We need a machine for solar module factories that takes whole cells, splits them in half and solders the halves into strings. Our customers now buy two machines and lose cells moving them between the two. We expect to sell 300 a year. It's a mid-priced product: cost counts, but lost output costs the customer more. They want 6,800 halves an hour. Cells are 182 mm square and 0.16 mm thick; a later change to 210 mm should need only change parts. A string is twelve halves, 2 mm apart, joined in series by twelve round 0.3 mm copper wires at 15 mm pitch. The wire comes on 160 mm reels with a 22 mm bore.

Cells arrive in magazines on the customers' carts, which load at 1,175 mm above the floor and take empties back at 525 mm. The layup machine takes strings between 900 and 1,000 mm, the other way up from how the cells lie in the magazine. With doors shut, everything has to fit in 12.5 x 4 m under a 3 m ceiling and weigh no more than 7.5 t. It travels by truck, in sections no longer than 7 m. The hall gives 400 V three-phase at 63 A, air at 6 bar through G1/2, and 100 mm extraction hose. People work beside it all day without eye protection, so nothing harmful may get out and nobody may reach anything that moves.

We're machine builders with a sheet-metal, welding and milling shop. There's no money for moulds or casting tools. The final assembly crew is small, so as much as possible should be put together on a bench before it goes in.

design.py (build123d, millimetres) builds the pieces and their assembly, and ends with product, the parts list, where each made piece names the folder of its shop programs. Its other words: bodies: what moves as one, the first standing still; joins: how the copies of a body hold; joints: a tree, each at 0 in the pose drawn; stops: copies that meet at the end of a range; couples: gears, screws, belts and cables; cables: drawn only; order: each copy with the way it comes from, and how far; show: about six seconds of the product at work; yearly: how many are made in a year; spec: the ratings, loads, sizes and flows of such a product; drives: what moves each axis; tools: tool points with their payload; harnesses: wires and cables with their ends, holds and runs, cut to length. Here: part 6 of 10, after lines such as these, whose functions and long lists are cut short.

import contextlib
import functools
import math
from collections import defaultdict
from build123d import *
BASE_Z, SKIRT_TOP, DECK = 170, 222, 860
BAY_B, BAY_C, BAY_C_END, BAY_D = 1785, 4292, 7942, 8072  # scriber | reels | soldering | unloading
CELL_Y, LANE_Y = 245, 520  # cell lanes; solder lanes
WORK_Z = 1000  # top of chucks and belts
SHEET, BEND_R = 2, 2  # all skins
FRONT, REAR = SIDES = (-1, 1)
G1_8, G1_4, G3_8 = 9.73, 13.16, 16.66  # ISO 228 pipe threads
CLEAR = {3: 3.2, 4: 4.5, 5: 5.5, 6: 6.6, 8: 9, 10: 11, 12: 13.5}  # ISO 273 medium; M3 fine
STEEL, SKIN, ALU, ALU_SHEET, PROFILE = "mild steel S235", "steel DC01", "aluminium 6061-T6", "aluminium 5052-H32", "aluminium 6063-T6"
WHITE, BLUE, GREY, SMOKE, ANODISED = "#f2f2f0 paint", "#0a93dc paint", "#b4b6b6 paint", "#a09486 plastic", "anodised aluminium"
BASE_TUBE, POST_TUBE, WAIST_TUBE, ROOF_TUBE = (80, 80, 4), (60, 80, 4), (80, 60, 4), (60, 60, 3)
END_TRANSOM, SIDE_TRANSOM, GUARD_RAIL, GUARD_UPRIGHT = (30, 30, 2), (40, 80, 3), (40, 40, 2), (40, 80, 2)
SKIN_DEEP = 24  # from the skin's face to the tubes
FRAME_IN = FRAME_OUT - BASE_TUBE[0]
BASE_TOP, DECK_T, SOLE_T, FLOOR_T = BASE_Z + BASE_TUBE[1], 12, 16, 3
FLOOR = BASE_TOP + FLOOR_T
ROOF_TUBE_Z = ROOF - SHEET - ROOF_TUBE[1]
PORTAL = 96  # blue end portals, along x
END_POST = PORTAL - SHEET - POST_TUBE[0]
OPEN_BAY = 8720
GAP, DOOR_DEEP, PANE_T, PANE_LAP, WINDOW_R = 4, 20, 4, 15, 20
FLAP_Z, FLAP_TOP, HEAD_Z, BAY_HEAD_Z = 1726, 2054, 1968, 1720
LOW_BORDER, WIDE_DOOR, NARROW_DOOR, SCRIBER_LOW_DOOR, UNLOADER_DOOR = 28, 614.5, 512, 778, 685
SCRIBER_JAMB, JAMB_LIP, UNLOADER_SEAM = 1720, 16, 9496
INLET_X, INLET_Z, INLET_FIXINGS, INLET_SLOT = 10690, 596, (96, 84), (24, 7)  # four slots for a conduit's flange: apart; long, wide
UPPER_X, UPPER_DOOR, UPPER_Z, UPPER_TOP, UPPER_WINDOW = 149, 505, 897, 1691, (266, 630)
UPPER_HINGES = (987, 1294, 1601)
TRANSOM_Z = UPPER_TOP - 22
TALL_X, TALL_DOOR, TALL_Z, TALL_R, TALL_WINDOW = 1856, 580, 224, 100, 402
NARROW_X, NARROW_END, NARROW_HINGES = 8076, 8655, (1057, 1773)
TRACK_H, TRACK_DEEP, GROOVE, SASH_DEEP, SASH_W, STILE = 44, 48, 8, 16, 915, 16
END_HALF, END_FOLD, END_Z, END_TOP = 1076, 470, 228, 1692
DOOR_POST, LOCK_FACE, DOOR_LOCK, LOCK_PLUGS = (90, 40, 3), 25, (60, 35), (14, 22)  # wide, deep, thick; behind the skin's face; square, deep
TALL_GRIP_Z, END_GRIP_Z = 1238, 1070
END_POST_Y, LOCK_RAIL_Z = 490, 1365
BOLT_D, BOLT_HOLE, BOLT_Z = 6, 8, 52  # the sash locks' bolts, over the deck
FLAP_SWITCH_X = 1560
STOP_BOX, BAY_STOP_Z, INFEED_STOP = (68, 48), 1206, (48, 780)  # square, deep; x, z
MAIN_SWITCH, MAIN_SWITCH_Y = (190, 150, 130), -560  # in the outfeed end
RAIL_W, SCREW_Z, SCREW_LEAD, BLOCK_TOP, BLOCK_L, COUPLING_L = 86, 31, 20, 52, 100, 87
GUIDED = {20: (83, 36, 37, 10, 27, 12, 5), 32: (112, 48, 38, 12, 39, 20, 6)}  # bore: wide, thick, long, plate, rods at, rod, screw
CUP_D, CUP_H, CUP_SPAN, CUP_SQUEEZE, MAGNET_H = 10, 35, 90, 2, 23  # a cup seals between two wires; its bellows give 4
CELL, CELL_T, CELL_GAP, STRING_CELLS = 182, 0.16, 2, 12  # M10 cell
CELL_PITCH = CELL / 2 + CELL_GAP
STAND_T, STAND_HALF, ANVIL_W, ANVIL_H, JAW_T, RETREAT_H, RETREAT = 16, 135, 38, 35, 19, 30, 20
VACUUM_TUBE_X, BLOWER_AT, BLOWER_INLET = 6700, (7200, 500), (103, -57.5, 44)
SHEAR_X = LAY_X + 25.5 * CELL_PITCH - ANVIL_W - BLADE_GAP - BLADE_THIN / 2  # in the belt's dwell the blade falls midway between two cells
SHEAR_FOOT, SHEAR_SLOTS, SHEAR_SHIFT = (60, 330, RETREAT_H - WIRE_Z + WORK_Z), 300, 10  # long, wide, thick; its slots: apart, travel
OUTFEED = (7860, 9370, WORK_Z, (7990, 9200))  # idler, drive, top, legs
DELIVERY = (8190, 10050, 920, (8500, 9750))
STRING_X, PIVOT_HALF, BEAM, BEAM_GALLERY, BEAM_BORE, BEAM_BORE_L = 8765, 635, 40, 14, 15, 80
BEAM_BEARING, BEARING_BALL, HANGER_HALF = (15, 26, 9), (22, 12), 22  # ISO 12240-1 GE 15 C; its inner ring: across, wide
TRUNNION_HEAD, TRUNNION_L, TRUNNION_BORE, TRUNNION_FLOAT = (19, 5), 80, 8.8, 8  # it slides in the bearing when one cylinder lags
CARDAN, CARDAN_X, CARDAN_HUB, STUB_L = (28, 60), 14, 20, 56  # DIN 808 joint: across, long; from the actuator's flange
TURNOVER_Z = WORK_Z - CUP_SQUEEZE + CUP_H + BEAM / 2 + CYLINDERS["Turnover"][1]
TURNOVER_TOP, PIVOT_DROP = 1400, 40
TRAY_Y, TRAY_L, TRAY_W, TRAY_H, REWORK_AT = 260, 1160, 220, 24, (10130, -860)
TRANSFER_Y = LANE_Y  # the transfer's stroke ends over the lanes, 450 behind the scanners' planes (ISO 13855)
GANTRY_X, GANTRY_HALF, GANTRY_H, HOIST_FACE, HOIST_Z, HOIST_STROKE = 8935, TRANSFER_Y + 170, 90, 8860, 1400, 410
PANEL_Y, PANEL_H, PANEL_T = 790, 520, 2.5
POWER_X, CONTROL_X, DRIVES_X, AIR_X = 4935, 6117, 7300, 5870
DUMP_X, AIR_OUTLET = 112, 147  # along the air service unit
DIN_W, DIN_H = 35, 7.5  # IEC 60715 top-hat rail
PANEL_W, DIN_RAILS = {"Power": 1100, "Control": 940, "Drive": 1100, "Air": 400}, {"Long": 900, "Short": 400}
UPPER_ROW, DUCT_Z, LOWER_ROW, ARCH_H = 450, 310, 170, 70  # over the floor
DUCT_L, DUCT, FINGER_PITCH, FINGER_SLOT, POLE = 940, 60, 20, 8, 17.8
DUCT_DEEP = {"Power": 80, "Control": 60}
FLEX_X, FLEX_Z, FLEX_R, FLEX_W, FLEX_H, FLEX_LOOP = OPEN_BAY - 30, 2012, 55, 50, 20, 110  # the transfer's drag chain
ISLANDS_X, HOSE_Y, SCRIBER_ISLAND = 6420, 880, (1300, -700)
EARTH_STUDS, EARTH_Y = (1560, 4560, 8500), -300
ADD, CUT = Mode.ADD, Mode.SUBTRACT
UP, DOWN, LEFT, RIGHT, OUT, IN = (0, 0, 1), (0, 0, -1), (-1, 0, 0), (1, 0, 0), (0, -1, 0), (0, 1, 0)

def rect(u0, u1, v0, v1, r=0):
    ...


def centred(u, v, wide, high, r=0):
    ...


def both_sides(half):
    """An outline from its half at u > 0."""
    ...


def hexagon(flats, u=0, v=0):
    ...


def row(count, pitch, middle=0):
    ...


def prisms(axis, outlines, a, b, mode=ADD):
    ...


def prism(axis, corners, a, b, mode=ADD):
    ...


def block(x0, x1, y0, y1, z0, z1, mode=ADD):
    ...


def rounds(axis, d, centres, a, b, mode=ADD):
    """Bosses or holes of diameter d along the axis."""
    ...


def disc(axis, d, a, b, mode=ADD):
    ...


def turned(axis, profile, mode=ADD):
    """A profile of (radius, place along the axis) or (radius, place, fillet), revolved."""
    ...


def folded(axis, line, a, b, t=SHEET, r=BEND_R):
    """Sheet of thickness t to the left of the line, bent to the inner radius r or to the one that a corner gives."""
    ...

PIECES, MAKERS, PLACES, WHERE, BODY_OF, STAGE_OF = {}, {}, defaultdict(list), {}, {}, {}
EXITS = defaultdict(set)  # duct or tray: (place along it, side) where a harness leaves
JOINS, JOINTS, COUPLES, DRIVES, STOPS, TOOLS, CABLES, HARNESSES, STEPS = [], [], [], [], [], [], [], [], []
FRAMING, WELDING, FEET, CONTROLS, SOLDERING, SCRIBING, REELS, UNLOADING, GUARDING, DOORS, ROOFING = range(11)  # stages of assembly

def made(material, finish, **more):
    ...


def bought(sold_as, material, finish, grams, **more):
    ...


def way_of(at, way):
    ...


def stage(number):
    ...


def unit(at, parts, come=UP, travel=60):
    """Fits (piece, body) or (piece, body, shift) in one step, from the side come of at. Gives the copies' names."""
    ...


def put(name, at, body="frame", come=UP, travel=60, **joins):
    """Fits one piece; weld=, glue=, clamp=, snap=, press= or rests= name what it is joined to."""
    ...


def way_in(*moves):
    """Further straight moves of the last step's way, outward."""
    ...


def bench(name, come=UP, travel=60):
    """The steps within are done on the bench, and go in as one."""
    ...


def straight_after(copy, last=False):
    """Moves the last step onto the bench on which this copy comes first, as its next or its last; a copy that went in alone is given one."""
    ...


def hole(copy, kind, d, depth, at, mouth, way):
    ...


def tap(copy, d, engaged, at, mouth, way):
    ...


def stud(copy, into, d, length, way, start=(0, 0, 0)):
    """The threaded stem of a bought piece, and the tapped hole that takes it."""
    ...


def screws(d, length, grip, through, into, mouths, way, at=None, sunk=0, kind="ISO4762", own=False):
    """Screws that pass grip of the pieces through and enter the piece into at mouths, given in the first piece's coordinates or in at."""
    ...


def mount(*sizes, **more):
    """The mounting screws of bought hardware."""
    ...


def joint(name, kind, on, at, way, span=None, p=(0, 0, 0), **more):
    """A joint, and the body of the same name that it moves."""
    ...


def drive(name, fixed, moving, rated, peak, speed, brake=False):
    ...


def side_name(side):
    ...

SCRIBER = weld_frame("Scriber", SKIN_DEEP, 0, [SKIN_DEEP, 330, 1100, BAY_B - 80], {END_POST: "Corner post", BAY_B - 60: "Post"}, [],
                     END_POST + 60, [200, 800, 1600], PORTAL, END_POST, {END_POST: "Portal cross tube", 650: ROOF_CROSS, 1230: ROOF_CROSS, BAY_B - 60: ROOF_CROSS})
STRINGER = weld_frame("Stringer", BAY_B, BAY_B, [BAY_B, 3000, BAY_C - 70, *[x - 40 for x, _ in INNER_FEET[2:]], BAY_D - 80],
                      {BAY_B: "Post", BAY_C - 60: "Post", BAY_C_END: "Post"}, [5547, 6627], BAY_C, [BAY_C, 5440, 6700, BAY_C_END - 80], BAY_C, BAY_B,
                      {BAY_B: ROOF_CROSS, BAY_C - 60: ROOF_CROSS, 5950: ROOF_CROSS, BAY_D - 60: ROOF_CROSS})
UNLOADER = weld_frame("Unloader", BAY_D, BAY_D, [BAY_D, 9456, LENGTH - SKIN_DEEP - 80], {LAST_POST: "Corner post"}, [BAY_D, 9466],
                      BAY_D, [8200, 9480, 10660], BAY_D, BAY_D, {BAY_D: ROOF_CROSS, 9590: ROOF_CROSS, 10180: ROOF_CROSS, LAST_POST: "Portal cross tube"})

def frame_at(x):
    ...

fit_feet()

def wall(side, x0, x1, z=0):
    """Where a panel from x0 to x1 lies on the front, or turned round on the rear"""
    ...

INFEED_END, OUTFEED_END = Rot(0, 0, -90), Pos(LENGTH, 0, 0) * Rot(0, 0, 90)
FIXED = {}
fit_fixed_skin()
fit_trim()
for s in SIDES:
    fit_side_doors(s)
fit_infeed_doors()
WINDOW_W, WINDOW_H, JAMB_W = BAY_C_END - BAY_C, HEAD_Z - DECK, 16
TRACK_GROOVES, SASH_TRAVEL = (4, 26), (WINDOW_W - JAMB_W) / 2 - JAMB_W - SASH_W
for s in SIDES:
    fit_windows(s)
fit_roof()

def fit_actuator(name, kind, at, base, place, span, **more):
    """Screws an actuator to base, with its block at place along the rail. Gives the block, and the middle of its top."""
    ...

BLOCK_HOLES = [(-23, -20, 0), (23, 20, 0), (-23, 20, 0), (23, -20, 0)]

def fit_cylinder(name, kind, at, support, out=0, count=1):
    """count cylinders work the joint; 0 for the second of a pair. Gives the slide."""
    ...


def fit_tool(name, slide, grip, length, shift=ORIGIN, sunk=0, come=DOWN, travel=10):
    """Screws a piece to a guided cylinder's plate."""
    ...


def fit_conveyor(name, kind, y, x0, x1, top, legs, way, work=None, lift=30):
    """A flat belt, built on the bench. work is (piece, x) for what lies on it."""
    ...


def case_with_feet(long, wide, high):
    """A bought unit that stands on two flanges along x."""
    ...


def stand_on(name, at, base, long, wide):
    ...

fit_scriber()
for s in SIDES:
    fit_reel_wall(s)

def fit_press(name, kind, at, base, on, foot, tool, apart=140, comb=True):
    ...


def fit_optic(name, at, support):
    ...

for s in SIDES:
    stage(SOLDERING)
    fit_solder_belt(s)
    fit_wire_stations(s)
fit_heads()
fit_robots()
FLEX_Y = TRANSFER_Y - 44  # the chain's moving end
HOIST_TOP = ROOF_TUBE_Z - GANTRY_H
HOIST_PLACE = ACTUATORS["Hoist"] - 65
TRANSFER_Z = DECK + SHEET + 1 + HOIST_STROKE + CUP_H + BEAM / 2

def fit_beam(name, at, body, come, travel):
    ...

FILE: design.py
def fit_turnover(s):
    side, y, deck = side_name(s), s * LANE_Y, UNLOADER["deck"]
    foot = put("Shear foot", Pos(SHEAR_X - STAND_T + SHEAR_FOOT[0] / 2, y, DECK))
    screws(8, 30, SHEAR_FOOT[2], foot, STRINGER["deck"], [(0, v, 0) for v in row(2, SHEAR_SLOTS)], DOWN)
    fit_press(f"{side} shear", "Shear", Pos(SHEAR_X, y, WORK_Z), foot, "frame", DECK + SHEAR_FOOT[2] - WORK_Z, "Knife", 60, comb=False)
    lift, turn, hangers = f"{side} turnover lift", f"{side} turnover", []
    ends = [Pos(STRING_X, y, 0) * Rot(0, 0, angle) * Pos(-PIVOT_HALF, 0, 0) for angle in (0, 180)]
    fit_conveyor(f"{side} outfeed belt", "Outfeed", y, *OUTFEED, [(950, 0, 0)], ("Cell string", STRING_X))
    stands = [put(name, end * Pos(-GUIDED[32][1] / 2, 0, DECK), travel=200) for name, end in zip(("Turnover portal", "Turnover post"), ends)]
    for stand, apart in zip(stands, (340, 48)):
        screws(8, 30, 18, stand, deck, [(-STAND_T / 2, v, 0) for v in row(2, apart)], DOWN)
        way_in((60, 0, 0))
    for end, stand, name, count in zip(ends, stands, ("Actuator hanger", "Bearing hanger"), (2, 0)):
        with bench(f"{side} {name.lower()}", way_of(end, RIGHT)):
            slide = fit_cylinder(lift, "Turnover", end * Pos(0, 0, TURNOVER_Z + PIVOT_DROP), stand, count=count)
            hangers.append(fit_tool(name, slide, 12, 20, Pos(0, 0, -PIVOT_DROP)))
    at = WHERE[hangers[1]] * Pos(-HANGER_HALF, 0, 0)
    outer, inner = unit(at * Rot(0, 90, 0), [("Beam bearing outer", lift), ("Beam bearing inner", turn)], DOWN, 40)
    JOINS.append([outer, hangers[1], "press"])
    beam = fit_beam("Turnover beam", Pos(STRING_X, y, TURNOVER_Z), turn, (0, -s, 0), 150)
    trunnion = put("Beam trunnion", at * Pos(-TRUNNION_FLOAT, 0, 0), turn, LEFT, 110, glue=beam)  # retaining compound seals the gallery
    tap(trunnion, G1_8, 6, WHERE[trunnion], (-TRUNNION_HEAD[1], 0, 0), RIGHT)
    at, stub_x = WHERE[hangers[0]] * Pos(-HANGER_HALF, 0, 0), CARDAN_X + CARDAN[1] - CARDAN_HUB
    with bench(f"{turn} drive", LEFT, 215):
        case, shaft = unit(at, [("Turnover actuator", lift), ("Turnover shaft", turn)])
        cardan = put("Beam joint", at * Pos(CARDAN_X, 0, 0), turn, RIGHT, 30)
        stub = put("Beam stub", at * Pos(stub_x, 0, 0), turn, RIGHT, 30)
        for x, copy in ((CARDAN_X, shaft), (stub_x, stub)):
            screws(5, 10, 2.5, cardan, copy, [(x + CARDAN_HUB / 2, 0, BEAM_BORE / 2)], DOWN, at=at, sunk=4, kind="ISO7380")
            hole(cardan, "clear", CLEAR[5], CARDAN[0] / 2, at, (x + CARDAN_HUB / 2, 0, CARDAN[0] / 2), DOWN)
    mount(5, 16, 8, case, hangers[0], [(0, v, z) for v in row(2, 46) for z in row(2, 46)], RIGHT)
    x = stub_x + STUB_L - 14
    screws(5, 20, (BEAM - BEAM_BORE) / 2, beam, stub, [(x, 0, BEAM_BORE / 2)], DOWN, at=at)
    hole(beam, "clear", CLEAR[5], BEAM / 2, at, (x, 0, BEAM / 2), DOWN)
    joint(turn, "hinge", lift, at, (s, 0, 0), [0, 180])
    drive(turn, case, shaft, 3, 3.5, 180)
    TOOLS.append({"on": beam, "at": [STRING_X, y, TURNOVER_Z - BEAM / 2 - CUP_H], "payload_kg": 0.15})
    fit_optic("Camera", WHERE[stands[0]] * Pos(-STAND_T, 0, TURNOVER_TOP - 22 - DECK) * Rot(0, 0, 180), stands[0])
    way_in((-80, 0, 0))


def fit_transfer():
    deck = UNLOADER["deck"]
    stage(WELDING)
    girder = put("Gantry tube", Pos(GANTRY_X - 60, -FRAME_IN, ROOF_TUBE_Z), weld=list(UNLOADER["top"].values()))
    trough = put("Chain trough", Pos(FLEX_X, 0, FLEX_Z), come=LEFT, travel=100, weld=[UNLOADER["post"][OPEN_BAY, s] for s in SIDES])
    stage(UNLOADING)
    fit_conveyor("delivery belt", "Delivery", 0, *DELIVERY, [(1000, 0, 0)])
    for x, y in ((STRING_X, -TRAY_Y), (STRING_X, TRAY_Y), REWORK_AT):
        tray = put("String tray", Pos(x - TRAY_L / 2, y + TRAY_W / 2, DECK) * Rot(90, 0, 0), come=IN, travel=210)
        screws(6, 12, SHEET, tray, deck, [(u, 0, TRAY_W / 2) for u in (14, TRAY_L - 14)], OUT, kind="ISO7380")
    at = Pos(GANTRY_X, 0, ROOF_TUBE_Z)
    rail, motor, carriage = unit(at, [("Gantry actuator", "frame"), ("Gantry servo", "frame", Pos(40, GANTRY_HALF - 45, -45)), ("Gantry carriage", "transfer", Pos(0, TRANSFER_Y, 0))], DOWN, 30)
    way_in((150, 0, 0))
    mount(6, 16, 6, rail, girder, [(x, y, 0) for x in row(2, 82) for y in row(5, 280)], UP)
    joint("transfer", "slide", "frame", at, IN, [-2 * TRANSFER_Y, 0], (0, TRANSFER_Y, -70))
    drive("transfer", motor, carriage, 240, 710, 1500)
    bracket = put("Hoist bracket", Pos(HOIST_FACE, TRANSFER_Y, HOIST_TOP), "transfer", DOWN)
    way_in((200, 0, 0))
    screws(8, 30, 20, bracket, carriage, [(GANTRY_X - HOIST_FACE + x, y, 0) for x, y in ((-24, -28), (-24, 28), (30, 0))], UP)
    nut, top = fit_actuator("hoist", "Hoist", Plane((HOIST_FACE, TRANSFER_Y, HOIST_Z), UP, LEFT).location, bracket, HOIST_PLACE, [-HOIST_STROKE, 0],
                            after={"transfer": TRAY_Y - TRANSFER_Y})  # the whole stroke is for the trays
    chain = put("Transfer chain", Pos(FLEX_X, FLEX_Y, FLEX_Z) * Rot(0, 0, -90), travel=35)
    way_in((-100, 0, 0))
    mount(5, 8, 3, chain, trough, [(TRANSFER_Y + 15, y, 0) for y in row(2, 24)], DOWN, kind="ISO7380")
    driver = put("Transfer driver", Pos(FLEX_X, FLEX_Y - 4, FLEX_Z), "transfer", OUT, 20)
    way_in((0, -400, 0), (-60, 0, 50))
    screws(5, 10, 3, driver, bracket, [(HOIST_FACE + 14 - FLEX_X, 3, z) for z in (-40, 10)], IN, kind="ISO7380")
    bar = put("Drop bar", Pos(HOIST_FACE - BLOCK_TOP, TRANSFER_Y, TRANSFER_Z + BEAM / 2), "hoist", LEFT)
    screws(6, 30, 20, bar, nut, BLOCK_HOLES[:2], DOWN, at=top)
    beam = fit_beam("Transfer beam", Pos(STRING_X, TRANSFER_Y, TRANSFER_Z), "hoist", DOWN, 20)
    way_in((0, TRAY_Y - TRANSFER_Y, 0))
    screws(5, 50, BEAM, beam, bar, [(-10, y, 0) for y in row(2, 26)], UP, at=WHERE[bar])
    for s in SIDES:
        stud(put("Beam plug", WHERE[beam] * Pos(s * STRING_CELLS * CELL_PITCH / 2, 0, 0) * Rot(0, s * 90, 0), "hoist", travel=15), beam, G3_8, 9, DOWN)
    stud(put("Beam ejector", WHERE[beam] * Pos(-50, 0, BEAM / 2), "hoist", travel=15), beam, G1_8, 6, DOWN)
    way_in((0, -120, 0), (400, 0, 0))
    TOOLS.append({"on": beam, "at": [STRING_X, TRANSFER_Y, TRANSFER_Z - BEAM / 2 - CUP_H], "payload_kg": 0.15})


stage(UNLOADING)
for s in SIDES:
    fit_turnover(s)
fit_transfer()


# ---------------------------------------------------------------- Controls, air and vacuum
# Gear is drawn with its back on y = 0 and its front toward -y.


def mounting_plate(name, arches):
    """Cables pass under the gear through the arches, given as (middle, width)."""
    with BuildPart() as part:
        folded("X", [(30, PANEL_H), (0, PANEL_H), (0, 0), (80, 0)], -PANEL_W[name] / 2, PANEL_W[name] / 2, PANEL_T, PANEL_T)
        prisms("Y", [rect(u - wide / 2, u + wide / 2, 16, ARCH_H, 10) for u, wide in arches], 0, PANEL_T, CUT)
    return part.part


@made("galvanised steel DX51D", "zinc steel")
def make_power_plate():
    return mounting_plate("Power", [(-430, 120), (-90, 480), (320, 160)])


@made("galvanised steel DX51D", "zinc steel")
def make_control_plate():
    return mounting_plate("Control", [(-290, 300), (150, 500)])


@made("galvanised steel DX51D", "zinc steel")
def make_drive_plate():
    return mounting_plate("Drive", [(-255, 260), (0, 100), (255, 260)])


@made("galvanised steel DX51D", "zinc steel")
def make_air_plate():
    return mounting_plate("Air", [(0, 240)])


def din_rail(kind):
    with BuildPart() as part:
        prism("X", [(-y, z) for z, y in both_sides([(13.5, 0), (13.5, DIN_H - 1), (DIN_W / 2, DIN_H - 1), (DIN_W / 2, DIN_H), (12.5, DIN_H), (12.5, 1)])], *row(2, DIN_RAILS[kind]))
    return part.part


@bought("top-hat rail 35 x 7.5 x 900, with screws", "steel", "zinc steel", 290)
def make_long_din_rail():
    return din_rail("Long")


@bought("top-hat rail 35 x 7.5 x 400, with screws", "steel", "zinc steel", 130)
def make_short_din_rail():
    return din_rail("Short")


def wiring_duct(name):
    """Its fingers are broken out where wires leave."""
    length, deep = DUCT_L, DUCT_DEEP[name]
    with BuildPart() as part:
        prism("X", centred(-deep / 2, 0, deep, DUCT, 2), -length / 2, length / 2)
        prism("X", centred(-deep / 2, 0, deep - 4, DUCT - 4), -length / 2, length / 2, CUT)
        slots = row(length // FINGER_PITCH - 1, FINGER_PITCH)
        prisms("Z", [rect(u - FINGER_SLOT / 2, u + FINGER_SLOT / 2, 5 - deep, -8) for u in slots], -DUCT / 2, DUCT / 2, CUT)
        for place, side in sorted(EXITS[f"{name} duct"]):
            near = [u for u in slots if abs(u - place) < 1.6 * FINGER_PITCH]
            block(near[0], near[-1], 5 - deep, -8, 0, side * DUCT / 2, CUT)
    return part.part


@bought("slotted wiring duct 60 x 80 x 940 with lid and screws, for power wiring", "PVC", "grey plastic", 560)
def make_power_duct():
    return wiring_duct("Power")


@bought("slotted wiring duct 60 x 60 x 940 with lid and screws, for control wiring", "PVC", "grey plastic", 560)
def make_control_duct():
    return wiring_duct("Control")

def rail_device(wide, high, deep, nose, shoulder, poles):
    with BuildPart() as part:  # its lips snap behind the rail's flanges
        block(-wide / 2, wide / 2, -DIN_H - shoulder, -4, -high / 2, high / 2)
        block(-wide / 2, wide / 2, -DIN_H - deep, -4, -nose / 2, nose / 2)
        prism("X", [(-y, z) for z, y in both_sides([(DIN_W / 2, 4), (DIN_W / 2 - 0.6, DIN_H - 1), (DIN_W / 2, DIN_H - 1), (DIN_W / 2, DIN_H)])], -wide / 2, wide / 2, CUT)
        rounds("Y", min(7, 0.6 * wide / poles), [(x, s * (high + nose) / 4) for x in row(poles, wide / poles) for s in SIDES], -DIN_H - shoulder, 6 - DIN_H - shoulder, CUT)  # terminal screws
    return part.part


@bought("circuit breakers on a comb busbar with feed terminal: two 3-pole C20 and twelve 1-pole C10, 400 V", "PA6-GF30 V0", "light grey plastic", 2100)
def make_switched_breakers():
    return rail_device(18 * POLE, 85, 68, 45, 44, 18)


@bought("circuit breakers on a comb busbar with feed terminal: a motor protector 2.5 A and three 1-pole C10, 400 V", "PA6-GF30 V0", "light grey plastic", 720)
def make_standing_breakers():
    return rail_device(6 * POLE, 85, 68, 45, 44, 6)


@bought("safety contactor with mirror contact, three poles, 65 A, 24 V coil", "PA6-GF30 V0", "dark grey plastic", 560)
def make_safety_contactor():
    return rail_device(55, 114, 130, 68, 91, 3)


@bought("rail power supply 24 V 40 A 960 W", "aluminium", "aluminium", 1900)
def make_power_supply():
    return rail_device(110, 125, 150, 100, 135, 6)


@bought("terminal strip: nineteen three-level blocks 4 mm2 and five feed blocks 16 mm2, neutral and earth bridged", "PA6", "grey plastic", 650)
def make_terminal_strip():
    return rail_device(240, 90, 55, 30, 48, 24)


@bought("electronic fuse block 24 V, two feed terminals 16 mm2 of 40 A, 22 channels of 1 to 10 A, with 0 V terminals earthed to the rail", "PC V0", "grey plastic", 520)
def make_fuse_block():
    return rail_device(152, 90, 80, 40, 55, 24)


@bought("motion controller, 16 axes, two bus ports, four laser channels with position-compare and analogue outputs, 130 wide, 24 V 12 W", "PC V0", "dark grey plastic", 520)
def make_controller():
    return rail_device(130, 100, 70, 60, 55, 12)


@bought("PLC bus station, 96 in, 64 out in six supply groups, one with a two-channel safe cut-off, 12 thermocouples, 350 wide, 24 V", "PC V0", "light grey plastic", 1500)
def make_bus_station():
    return rail_device(350, 100, 70, 60, 55, 28)


@bought("safety controller with input and output modules, 30 two-channel inputs, 40 outputs, 270 wide, 24 V", "PC V0", "yellow plastic", 1100)
def make_safety_controller():
    return rail_device(270, 100, 114, 60, 90, 24)


@bought("moulded-case breaker 3-pole 50 A 25 kA, lockable, with twin load lugs and screws", "BMC", "dark grey plastic", 900)
def make_main_breaker():
    with BuildPart() as part:
        block(-38, 38, -70, 0, -65, 65)
        block(-6, 6, -92, -70, -4, 16)
        rounds("Y", 9, [(x, s * 55) for x in row(3, 25) for s in SIDES], -70, -62, CUT)  # terminal screws
    return part.part


def book_unit(wide, high, deep, sockets):
    """A unit with a screw lug above and below, and sockets on its front."""
    with BuildPart() as part:
        block(-wide / 2, wide / 2, -4, 0, -high / 2, high / 2)
        block(-wide / 2, wide / 2, -deep, -4, 12 - high / 2, high / 2 - 12)
        prisms("Y", [centred(0, z, 0.4 * wide, 0.4 * (high - 24) / sockets) for z in row(sockets, (high - 24) / sockets)], -deep, 8 - deep, CUT)
    return part.part


@bought("two-axis servo drive 2 x 0.4 kW, 230 V, 2 x 2.8 A, 70 x 168 x 180, with screws", "PC-ABS V0", "dark grey plastic", 1600)
def make_servo_drive():
    return book_unit(70, 168, 180, 4)


@bought("thyristor power controller, 9 fused zones of 10 A, 230 V, RS-485, on a heat sink, with screws", "aluminium", "black paint", 3200)
def make_heater_controller():
    return book_unit(160, 200, 150, 3)


@bought("vision computer, eight GigE ports with power over Ethernet, 24 V 90 W, with screws", "aluminium", "black paint", 3500)
def make_vision_computer():
    return book_unit(260, 130, 120, 2)


@bought("valve island, 16 places for 5/2 and twin 3/2 valves and for vacuum ejectors with check and blow-off valves, two inputs a place, an IO-Link port of 2 A, a two-channel safe exhaust valve, 24 V, bus, with screws", "aluminium", "light grey plastic", 2200)
def make_valve_island():
    with BuildPart() as part:
        block(-150, 150, -4, 0, -60, 60)
        block(-150, 150, -35, -4, -48, 48)
        prisms("Y", [centred(x, 10, 14, 70) for x in row(16, 16)], -75, -35)
    return part.part


@bought("air service unit G1/2, shut-off valve, filter-regulator, gauge, monitored two-channel dump valve 24 V 4 W with soft start, three outlets 10, 3000 L/min, with screws", "aluminium, zinc and PC", "grey paint", 2600,
        threads=[{"male": False, "d": 20.96, "pitch": 1.814, "from": [-77, -50, 0], "to": [-63, -50, 0]}])
def make_air_service_unit():
    with BuildPart() as part:
        block(-15, 15, -4, 0, -56, 56)
        block(-7, 7, -20, -4, -30, 30)
        prism("X", centred(-50, 0, 70, 70, 8), -77, AIR_OUTLET)
        prisms("Z", [centred(x, -50, 24, 40, 3) for x in row(2, 28, DUMP_X)], 35, 80)  # the dump valve's pilots and silencer
        rounds("Y", 36, [(DUMP_X, 0)], -150, -85)
        rounds("Z", 56, [(40, -50)], -147, -35)
        rounds("Z", 44, [(40, -50), (-40, -50)], 35, 100)
        rounds("Y", 42, [(40, 0)], -108, -85)
        rounds("X", 20.96, [(-50, 0)], -77, -57, CUT)  # ISO 228 G1/2
    return part.part


@bought("side channel blower 0.85 kW, 145 m3/h, 160 mbar, G1 1/2, with screws", "aluminium", "grey paint", 15000)
def make_vacuum_blower():
    mouth, y, z = BLOWER_INLET
    with BuildPart() as part:
        rounds("X", 286, [(0, 154)], -147, -62)
        fillet(part.edges().filter_by(GeomType.CIRCLE), 30)
        rounds("X", 156, [(0, 154)], -62, 147)
        rounds("X", 84, [(s * y, z) for s in SIDES], -100, mouth)
        block(-80, 80, -125, 125, 0, 3)
        rounds("X", 47.8, [(s * y, z) for s in SIDES], 80, mouth, CUT)
        prisms("X", [centred(s * y, v, 56, 1.5) for s in SIDES for v in row(3, 12, z)], mouth - 2, mouth)  # finger guards
    return part.part


@bought("robot controller, four axes, 230 V 1.2 kW, with screws", "steel", "light grey paint", 8000)
def make_robot_controller():
    return case_with_feet(380, 280, 140)


@bought("safety laser scanner, 190 degrees, 3 m, type 3, 24 V, with screws", "aluminium", "yellow paint", 900)
def make_bay_scanner():
    with BuildPart() as part:  # it hangs under the roof rail and sweeps the open bay's plane
        block(-70, 70, -20, 20, -4, 0)
        prism("Y", rect(-50, 50, -104, -4, 8), -40, 20)
        rounds("Y", 80, [(0, -58)], 20, 55)
    return part.part


@bought("magnetic guard lock with two safety sensors, 88 x 35 x 60, 24 V 5 W, with screws", "PA6", "#c4161c plastic", 300)
def make_guard_lock():
    with BuildPart() as part:  # it holds and watches the one leaf before it, or the two that meet there
        prism("Z", rect(-30, 30, 0, 35, 3), 0, 60)
        prism("Z", rect(-44, 44, 0, 35, 3), 0, 4)
    return part.part


@bought("flush magnetic guard lock 500 N with two safety sensors and two sockets for series wiring, 60 x 60 x 35, 24 V 5 W, with screws", "PA6", "#c4161c plastic", 320)
def make_door_lock():
    (square, deep), wall = DOOR_LOCK, DOOR_POST[2]
    with BuildPart() as part:  # its face is y = 0
        prism("Y", centred(0, 0, square, square, 3), 0, deep)
        prism("Y", centred(0, 0, square, square + 36, 3), wall, wall + 5)
    return part.part


def door_post(low, lock, high):
    """A channel behind the seam of two leaves: it laps their gap, stops them, and carries their lock at the handles' height. The origin is the middle of the lock's face."""
    wide, deep, wall = DOOR_POST
    with BuildPart() as part:
        folded("Z", [(-wide / 2, deep), (-wide / 2, 0), (wide / 2, 0), (wide / 2, deep)], low - lock, high - lock, wall, wall)
        prism("Y", centred(0, 0, DOOR_LOCK[0] + 0.6, DOOR_LOCK[0] + 0.6, 3), 0, wall, CUT)
    return part.part


@made(STEEL, WHITE)
def make_tall_door_post():
    return door_post(BASE_TOP, TALL_GRIP_Z, ROOF_TUBE_Z)


@made(STEEL, WHITE)
def make_scriber_door_post():
    return door_post(DECK, UPPER_HINGES[1], TRANSOM_Z)


@made(STEEL, WHITE)
def make_infeed_door_post():
    return door_post(FLOOR, END_GRIP_Z, END_TOP + GAP / 2)


@made(STEEL, WHITE)
def make_port_lock_rail():
    half = END_POST_Y - DOOR_POST[0] / 2
    return door_post(-half, 0, half)


@bought("weld-on armature 20 x 40 with coded tag, for a magnetic guard lock", "steel", "zinc steel", 90)
def make_lock_target():
    with BuildPart() as part:
        prism("Y", centred(0, 0, 20, 40, 2), SHEET, LOCK_FACE)
        disc("Y", 12, LOCK_FACE - 1, LOCK_FACE, CUT)  # the tag goes in after painting
    return part.part


@bought("guard lock with motor-driven bolt 6, stroke 48, safely monitored, 24 V 5 W, with screws", "PA6", "#c4161c plastic", 450)
def make_sash_lock():
    with BuildPart() as part:  # the bolt goes through both sashes where they overlap; it stands drawn back, in one with the case
        prism("Z", rect(-30, 30, 0, 90, 3), 0, BOLT_Z + 10)
        prism("Z", rect(-44, 44, 0, 44, 3), 0, 4)
        rounds("Y", BOLT_D, [(0, BOLT_Z)], -2, 0)
    return part.part


@bought("inductive safety switch for all metals, range 8, two safe outputs, PL e, 24 V, with screws", "PBT-GF30", "yellow plastic", 90)
def make_cover_switch():
    with BuildPart() as part:  # the skin's face is y = 0; it senses the cover's own sheet
        prism("X", [(5, 6), (26, 6), (26, 0), (62, 0), (62, 30, 2), (5, 30, 2)], -15, 15)
        prism("Z", rect(-30, 30, 38, 62, 3), 0, 4)
    return part.part


@bought("one-hole enclosure 68 x 68 for a 22 mm emergency stop, with screws", "PC", "#e8bc10 plastic", 100)
def make_stop_box():
    square, deep = STOP_BOX
    with BuildPart() as part:
        prism("Y", centred(0, 0, square, square, 6), -deep, 0)
        disc("Y", 22.3, -deep, -2, CUT)
    return part.part


ISOLATOR = "flush-mounting main switch, 3-pole 63 A 400 V with N and PE terminals, padlockable handle, with screws"


@bought(ISOLATOR, "PC V0", "#e8bc10 plastic", 1100)
def make_main_switch():
    wide, high, deep = MAIN_SWITCH
    with BuildPart() as part:
        prism("Y", centred(0, 0, wide + 36, high + 36, 6), -4, 0)
        prism("Y", centred(0, 0, wide, high, 3), 0, deep)
        disc("Y", 12.1, -4, 30, CUT)
    return part.part


@bought(ISOLATOR, "PA6", "#c4161c plastic", 50)
def make_main_switch_handle():
    with BuildPart() as part:
        turned("Y", [(0, -14), (30, -14, 2), (30, -4), (6, -4), (6, 28), (0, 28)])
        prism("Y", centred(0, 0, 14, 66, 5), -34, -12)
        rounds("X", 8, [(-24, z) for z in row(3, 18)], -7, 7, CUT)  # for padlocks
    return part.part


@bought("weld-on earth stud M8 with contact collar and flange nut", "steel", "zinc steel", 30)
def make_earth_stud():
    with BuildPart() as part:  # the lug lies between collar and nut
        turned("Z", [(0, 0), (9, 0), (9, 8), (4, 8), (4, 10), (8, 10), (8, 11), (4, 11), (4, 22), (0, 22)])
        prism("Z", hexagon(13), 11, 18)
    return part.part


LOCK_POSTS = {}


def fit_interlocks():
    def lock(at, base, leaves=(), name="Guard lock"):
        """leaves are the doors to the left and right of its middle."""
        mount(5, 8, 4, put(name, at, travel=20), base, feet, DOWN)
        way_in(way_of(at, (0, 30, 0)))
        targets.extend((body, at * Pos(u, -behind, 32)) for body, u in zip(leaves, row(len(leaves), 38)))

    def post(name, at, between, leaves, turn=0, lock_turn=0):
        """A door post with its lock, behind the point at of the skin. leaves is {door: its target's place}."""
        stage(FRAMING)
        copy = put(name, at * Pos(0, behind, 0) * Rot(0, turn, 0), come=OUT, weld=between)
        stage(CONTROLS)
        magnet = put("Door lock", WHERE[copy] * Rot(0, lock_turn, 0), come=IN, travel=45)
        way_in(way_of(WHERE[copy], (DOOR_POST[0], 0, 0)))
        mount(5, 8, 5, magnet, copy, [(0, DOOR_POST[2], z) for z in row(2, DOOR_LOCK[0] + 20)], OUT)
        LOCK_POSTS[magnet] = copy
        targets.extend((body, at * Pos(u, 0, 0)) for body, u in leaves.items())
        return copy

    def switch(at, base):
        mount(5, 8, 4, put("Cover switch", at, travel=10), base, [(u, 50, 0) for u in row(2, 45)], DOWN)
        way_in(way_of(at, (0, 110, 0)))

    def stop(at, base):
        box = put("Stop box", at, come=OUT, travel=20)
        mount(4, 10, 5, box, base, [(0, 0, z) for z in row(2, 52)], IN, sunk=STOP_BOX[1] - 5)
        put("Stop button", at * Pos(0, -STOP_BOX[1], 0), come=OUT, clamp=box)

    stage(CONTROLS)
    behind, feet, targets, (left, right) = LOCK_FACE, [(u, 22, 0) for u in row(2, 74)], [], row(2, 38)
    at = OUTFEED_END * Pos(MAIN_SWITCH_Y, 0, INLET_Z)
    case, grip = unit(at, [("Main switch", "frame"), ("Main switch handle", "main switch")], OUT, MAIN_SWITCH[2] + 10)
    mount(5, 10, 4, case, "Outfeed panel-1", [(u, 0, z) for u in row(2, MAIN_SWITCH[0] + 20) for z in row(2, MAIN_SWITCH[1] + 20)], IN, kind="ISO7380")
    joint("main switch", "hinge", "frame", at, OUT, [0, 90], holds_by=[case, grip])
    lock(INFEED_END * Pos(0, behind, FLOOR), SCRIBER["floor"], ("left port leaf", "right port leaf"))
    for foot in feet:
        hole(SCRIBER["cross"][SKIN_DEEP], "clear", CLEAR[5], BASE_TUBE[2], INFEED_END * Pos(0, behind, BASE_TOP), foot, DOWN)
    posts = [post("Infeed door post", INFEED_END * Pos(s * END_POST_Y, 0, END_GRIP_Z), [SCRIBER["floor"], "Infeed transom-1"], {f"{hung} infeed door": 0}, lock_turn=90 + 90 * s) for hung, s in (("left", -1), ("right", 1))]
    post("Port lock rail", INFEED_END * Pos(0, 0, LOCK_RAIL_Z), posts, {"left port leaf": left, "right port leaf": right}, turn=90)
    switch(INFEED_END * Pos(FRAME_IN, 0, FLAP_Z + 70) * Rot(0, -90, 0), SCRIBER["post"][END_POST, FRONT])
    for s in SIDES:
        side, at, transom = side_name(s), wall(s, PORTAL, SCRIBER_JAMB), FIXED["Scriber transom", PORTAL + GAP, s]
        switch(wall(s, FLAP_SWITCH_X, FLAP_SWITCH_X, TRANSOM_Z + SIDE_TRANSOM[1]), transom)
        switch(at * Pos(SCRIBER_LOW_DOOR - 100, 0, BASE_TOP), SCRIBER["rail"][s])
        stop(Pos(OPEN_BAY, s * (FRAME_IN + 30), BAY_STOP_Z) * Rot(0, 0, 90), UNLOADER["post"][OPEN_BAY, s])
        for seam, leaves in enumerate(({1: left}, {2: left, 3: right}), 1):
            post("Scriber door post", at * Pos(UPPER_X - PORTAL + seam * UPPER_DOOR, 0, UPPER_HINGES[1]), [SCRIBER["deck"], transom], {f"{side} scriber door {k}": u for k, u in leaves.items()}, lock_turn=180)
        for seam, leaves in enumerate(({1: left}, {2: left, 3: right}, {4: right}), 1):
            post("Tall door post", wall(s, BAY_B, BAY_C) * Pos(TALL_X - BAY_B + seam * TALL_DOOR, 0, TALL_GRIP_Z), [STRINGER["rail"][s], STRINGER["top"][s]], {f"{side} tall door {k}": u for k, u in leaves.items()})
        lock(wall(s, NARROW_X, NARROW_X + 140) * Pos(70, behind, DECK), UNLOADER["deck"], [f"{side} outfeed door"])
        for u in row(2, WINDOW_W - 2 * JAMB_W - SASH_W - SASH_TRAVEL, WINDOW_W / 2):
            lock(wall(s, BAY_C, BAY_C_END) * Pos(u, TRACK_DEEP + 1, DECK), STRINGER["deck"], name="Sash lock")
    stage(DOORS)
    for body, at in targets:
        door = next(copy for copy in BODY_OF if BODY_OF[copy] == body)
        put("Lock target", at, body, IN, 30, weld=door)
        straight_after(door)
    stop(wall(REAR, INFEED_STOP[0], *INFEED_STOP), "Rear infeed leg-1")


def fit_controls():
    @contextlib.contextmanager
    def board(name, x, s=FRONT):
        """A mounting plate takes its gear on the bench."""
        with bench(f"{name.lower()} board", (0, s, 0), 450):
            copy = put(f"{name} plate", Pos(x, s * PANEL_Y, FLOOR) * Rot(0, 0, 90 + 90 * s))
            if s == FRONT:
                kind, u = ("Power", (PANEL_W[name] - DUCT_L) / 2) if name == "Power" else ("Control", 0)
                duct = put(f"{kind} duct", WHERE[copy] * Pos(u, 0, DUCT_Z), come=OUT, travel=20)
                mount(5, 8, 2, duct, copy, [(u, 0, 0) for u in row(3, 420)], IN, kind="ISO7380")
            yield copy
        screws(5, 10, PANEL_T, copy, floor, [(u, 55, 0) for u in row(2, PANEL_W[name] - 100)], DOWN, kind="ISO7380")

    def screw_on(name, base, u, z, high):
        mount(5, 10, 4, put(name, WHERE[base] * Pos(u, 0, z), come=OUT, travel=20), base, [(0, 0, v) for v in row(2, high - 12)], IN)

    def rail(kind, base, u, z, devices):
        copy = put(f"{kind} din rail", WHERE[base] * Pos(u, 0, z), come=OUT, travel=20)
        mount(5, 8, 1, copy, base, [(v, 0, 0) for v in row(3, DIN_RAILS[kind] / 2 - 15)], IN, kind="ISO7380")
        for name, v in devices:
            put(name, WHERE[copy] * Pos(v, 0, 0), come=OUT, travel=20, snap=copy)

    stage(FRAMING)
    for s in SIDES:
        put("Cabinet end wall", Pos(BAY_C + SHEET / 2, 0, FLOOR) * Rot(0, 0, 90 - 90 * s) * Pos(-SHEET / 2, 0, 0), come=IN, weld=[STRINGER["floor"], STRINGER["post"][BAY_C - POST_TUBE[0], s]])
    stage(WELDING)
    for x in EARTH_STUDS:
        put("Earth stud", Pos(x, EARTH_Y, FLOOR), weld=frame_at(x)["floor"])
    stage(CONTROLS)
    floor = STRINGER["floor"]
    stand_on("Vacuum blower", Pos(*BLOWER_AT, FLOOR), floor, 145, 203)
    for x in (4800, 5250):
        stand_on("Robot controller", Pos(x, 700, FLOOR), floor, 380, 280)
    with board("Power", POWER_X) as power:
        mount(4, 30, 25, put("Main breaker", WHERE[power] * Pos(-490, 0, 420), come=OUT, travel=20), power, [(s * 12.5, 0, s * 35) for s in SIDES], IN, sunk=45)
        rail("Long", power, 80, UPPER_ROW, [("Safety contactor", -410), ("Safety contactor", -320), ("Switched breakers", -110), ("Standing breakers", 120), ("Power supply", 250), ("Power supply", 380)])
        rail("Short", power, -130, LOWER_ROW, [("Terminal strip", -75), ("Fuse block", 124)])
        for u in row(2, 210, 320):
            screw_on("Heater controller", power, u, 130, 200)
    with board("Control", CONTROL_X) as control:
        rail("Long", control, 0, LOWER_ROW, [("Safety controller", -290), ("Controller", -60), ("Bus station", 220)])
        screw_on("Vision computer", control, -200, UPPER_ROW + 5, 130)
    with board("Drive", DRIVES_X) as drives:
        for u in row(5, 170):
            screw_on("Servo drive", drives, u, LOWER_ROW - 10, 168)
    with board("Air", AIR_X, REAR) as air:
        screw_on("Air service unit", air, -150, 300, 104)
    for at in [Pos(ISLANDS_X, s * HOSE_Y, DECK) * Rot(0, 0, 90 + 90 * s) * Rot(-90, 0, 0) for s in SIDES] + [Pos(*SCRIBER_ISLAND, DECK - DECK_T) * Rot(90, 0, 0)]:
        mount(5, 12, 4, put("Valve island", at, come=OUT, travel=120), frame_at(at.position.X)["deck"], [(s * 130, 0, s * 54) for s in SIDES], IN)
    for s in SIDES:
        scanner = put("Bay scanner", Pos(9790, s * (FRAME_IN + 30), ROOF_TUBE_Z) * Rot(0, 0, 90 + 90 * s), come=DOWN, travel=20)
        way_in((0, -s * 80, 0))
        mount(5, 10, 4, scanner, UNLOADER["top"][s], [(x, 0, 0) for x in row(2, 122)], UP)


fit_controls()
fit_interlocks()


# ---------------------------------------------------------------- Wiring
# Every end is placed once; its unit takes the socket from SOCKETS, and every tie gives its piece a pair of holes.

# Plugs: how far each stands out, and its socket's width, height and depth to the insert
PLUGS = {"M23": (64, 23, 0, 3), "M12": (40, 12, 0, 3), "M8": (30, 8, 0, 3), "SMA": (14, 8, 0, 3), "RJ45": (22, 13.5, 13, 3), "C13": (44, 25, 17, 3), "pluggable": (10, 10.2, 15, 3),
         "ring": (11,), "ferrule": (5,), "screw": (0,), "solder": (0,), "lead": (0,), "fitting": (0,)}
BOARD_PLUG_H = 16.5  # a mated Micro-Fit
FIVE_LEVELS = {"P": -18, "M": -28, "A": -38, "B": -48, "Q": -58}  # 24 V, 0 V, two signals, an output
SERVO_CORES = {"motor": {"U": "red", "V": "white", "W": "black", "E": "green-yellow"}, "brake": {"BP": "brown", "BM": "blue"}, "encoder": {"EP": "red", "EM": "black", "DP": "green", "DM": "yellow"}}
TERMINALS = {  # along top and bottom: columns, pitch, half the height, and each level's y
    "Main breaker": (3, 25, 65, {"": -52, "T": -20}),
    "Safety contactor": (3, 17, 57, {"": -82, "A": -20, "M": -40}),  # main poles, coil, mirror contact
    "Switched breakers": (18, POLE, 42.5, {"": -30}),
    "Standing breakers": (6, POLE, 42.5, {"": -30}),
    "Power supply": (6, 16, 62.5, {"": -30}),  # L, N, PE, spare, plus, minus
    "Terminal strip": (24, 9.5, 45, {"L": -44, "N": -30, "PE": -16}),
    "Fuse block": (24, 5.5, 45, {"P": -40, "M": -22}),
    "Heater controller": (14, 10, 88, {"": -30}),  # L1, L2, L3, N, PE; 24 V at 9 and 10; RS-485 at 12 to 14
    "Safety controller": (36, 7, 50, FIVE_LEVELS),
    "Bus station": (48, 7, 50, FIVE_LEVELS),
    "Controller": (16, 7, 50, FIVE_LEVELS),
    "Vision computer": (30, 7, 53, FIVE_LEVELS),
    "Servo drive": (3, 22, 72, {"L": -44, "N": -34, "PE": -24, "P": -30, "M": -20, "A": -44, "B": -34}),  # 24 V, safe torque off, mains
}
PHASES = {"L1": "brown", "L2": "black", "L3": "grey"}
EARTH = "green-yellow"
MAIN, STRIP, FUSES, SAFETY, STATION = "Main breaker-1", "Terminal strip-1", "Fuse block-1", "Safety controller-1", "Bus station-1"
CABINET_DUCTS = {duct: row(2, DUCT_L, WHERE[duct].position.X) for duct in ("Power duct-1", "Control duct-1", "Control duct-2")}
WIRED = "Sash lock-4"  # the cabinets are wired before the stations go in
BUILT = "Drop bar-1"  # the stations, before the doors are hung
SOFFIT = DECK - DECK_T
POST_TIES, TIE_SPAN = (1950, 1200, 450), 16
INNER_TIE_Y = 170, TRAY_Y - TRAY_W / 2 - 20  # under the decks; in the unloader, beside the string trays
LOOP_TIE_Z = 675  # the fixed ends of the loops that hang from the elevator


def flexible(kind, copy):
    """What moves takes the chain grade of a cable."""
    return kind if BODY_OF[copy] == "frame" else kind.replace("cable", "chain cable")


def rounded(corners, bend):
    """Points along a way whose corners are rounded as far as there is room, and its length."""
    legs = [b - a for a, b in zip(corners, corners[1:])]
    tangents = [0, *[math.tan(math.radians(a.get_angle(b)) / 2) for a, b in zip(legs, legs[1:])], 0]
    room = [leg.length / max(a + b, 1e-6) for leg, a, b in zip(legs, tangents, tangents[1:])]
    points, length = [corners[0]], sum(leg.length for leg in legs)
    for k, t in enumerate(tangents[1:-1], 1):
        r, back, on = min(bend, room[k - 1], room[k]), -legs[k - 1].normalized(), legs[k].normalized()
        length -= 2 * r * (t - math.atan(t))
        for p in (back * r * t, (back + on) * (r * t / (2 + 2 * math.hypot(1, t))), on * r * t):
            points += [corners[k] + p] * all((corners[k] + p - q).length > 12 for q in (points[-1], corners[-1]))
    return points[1:], length
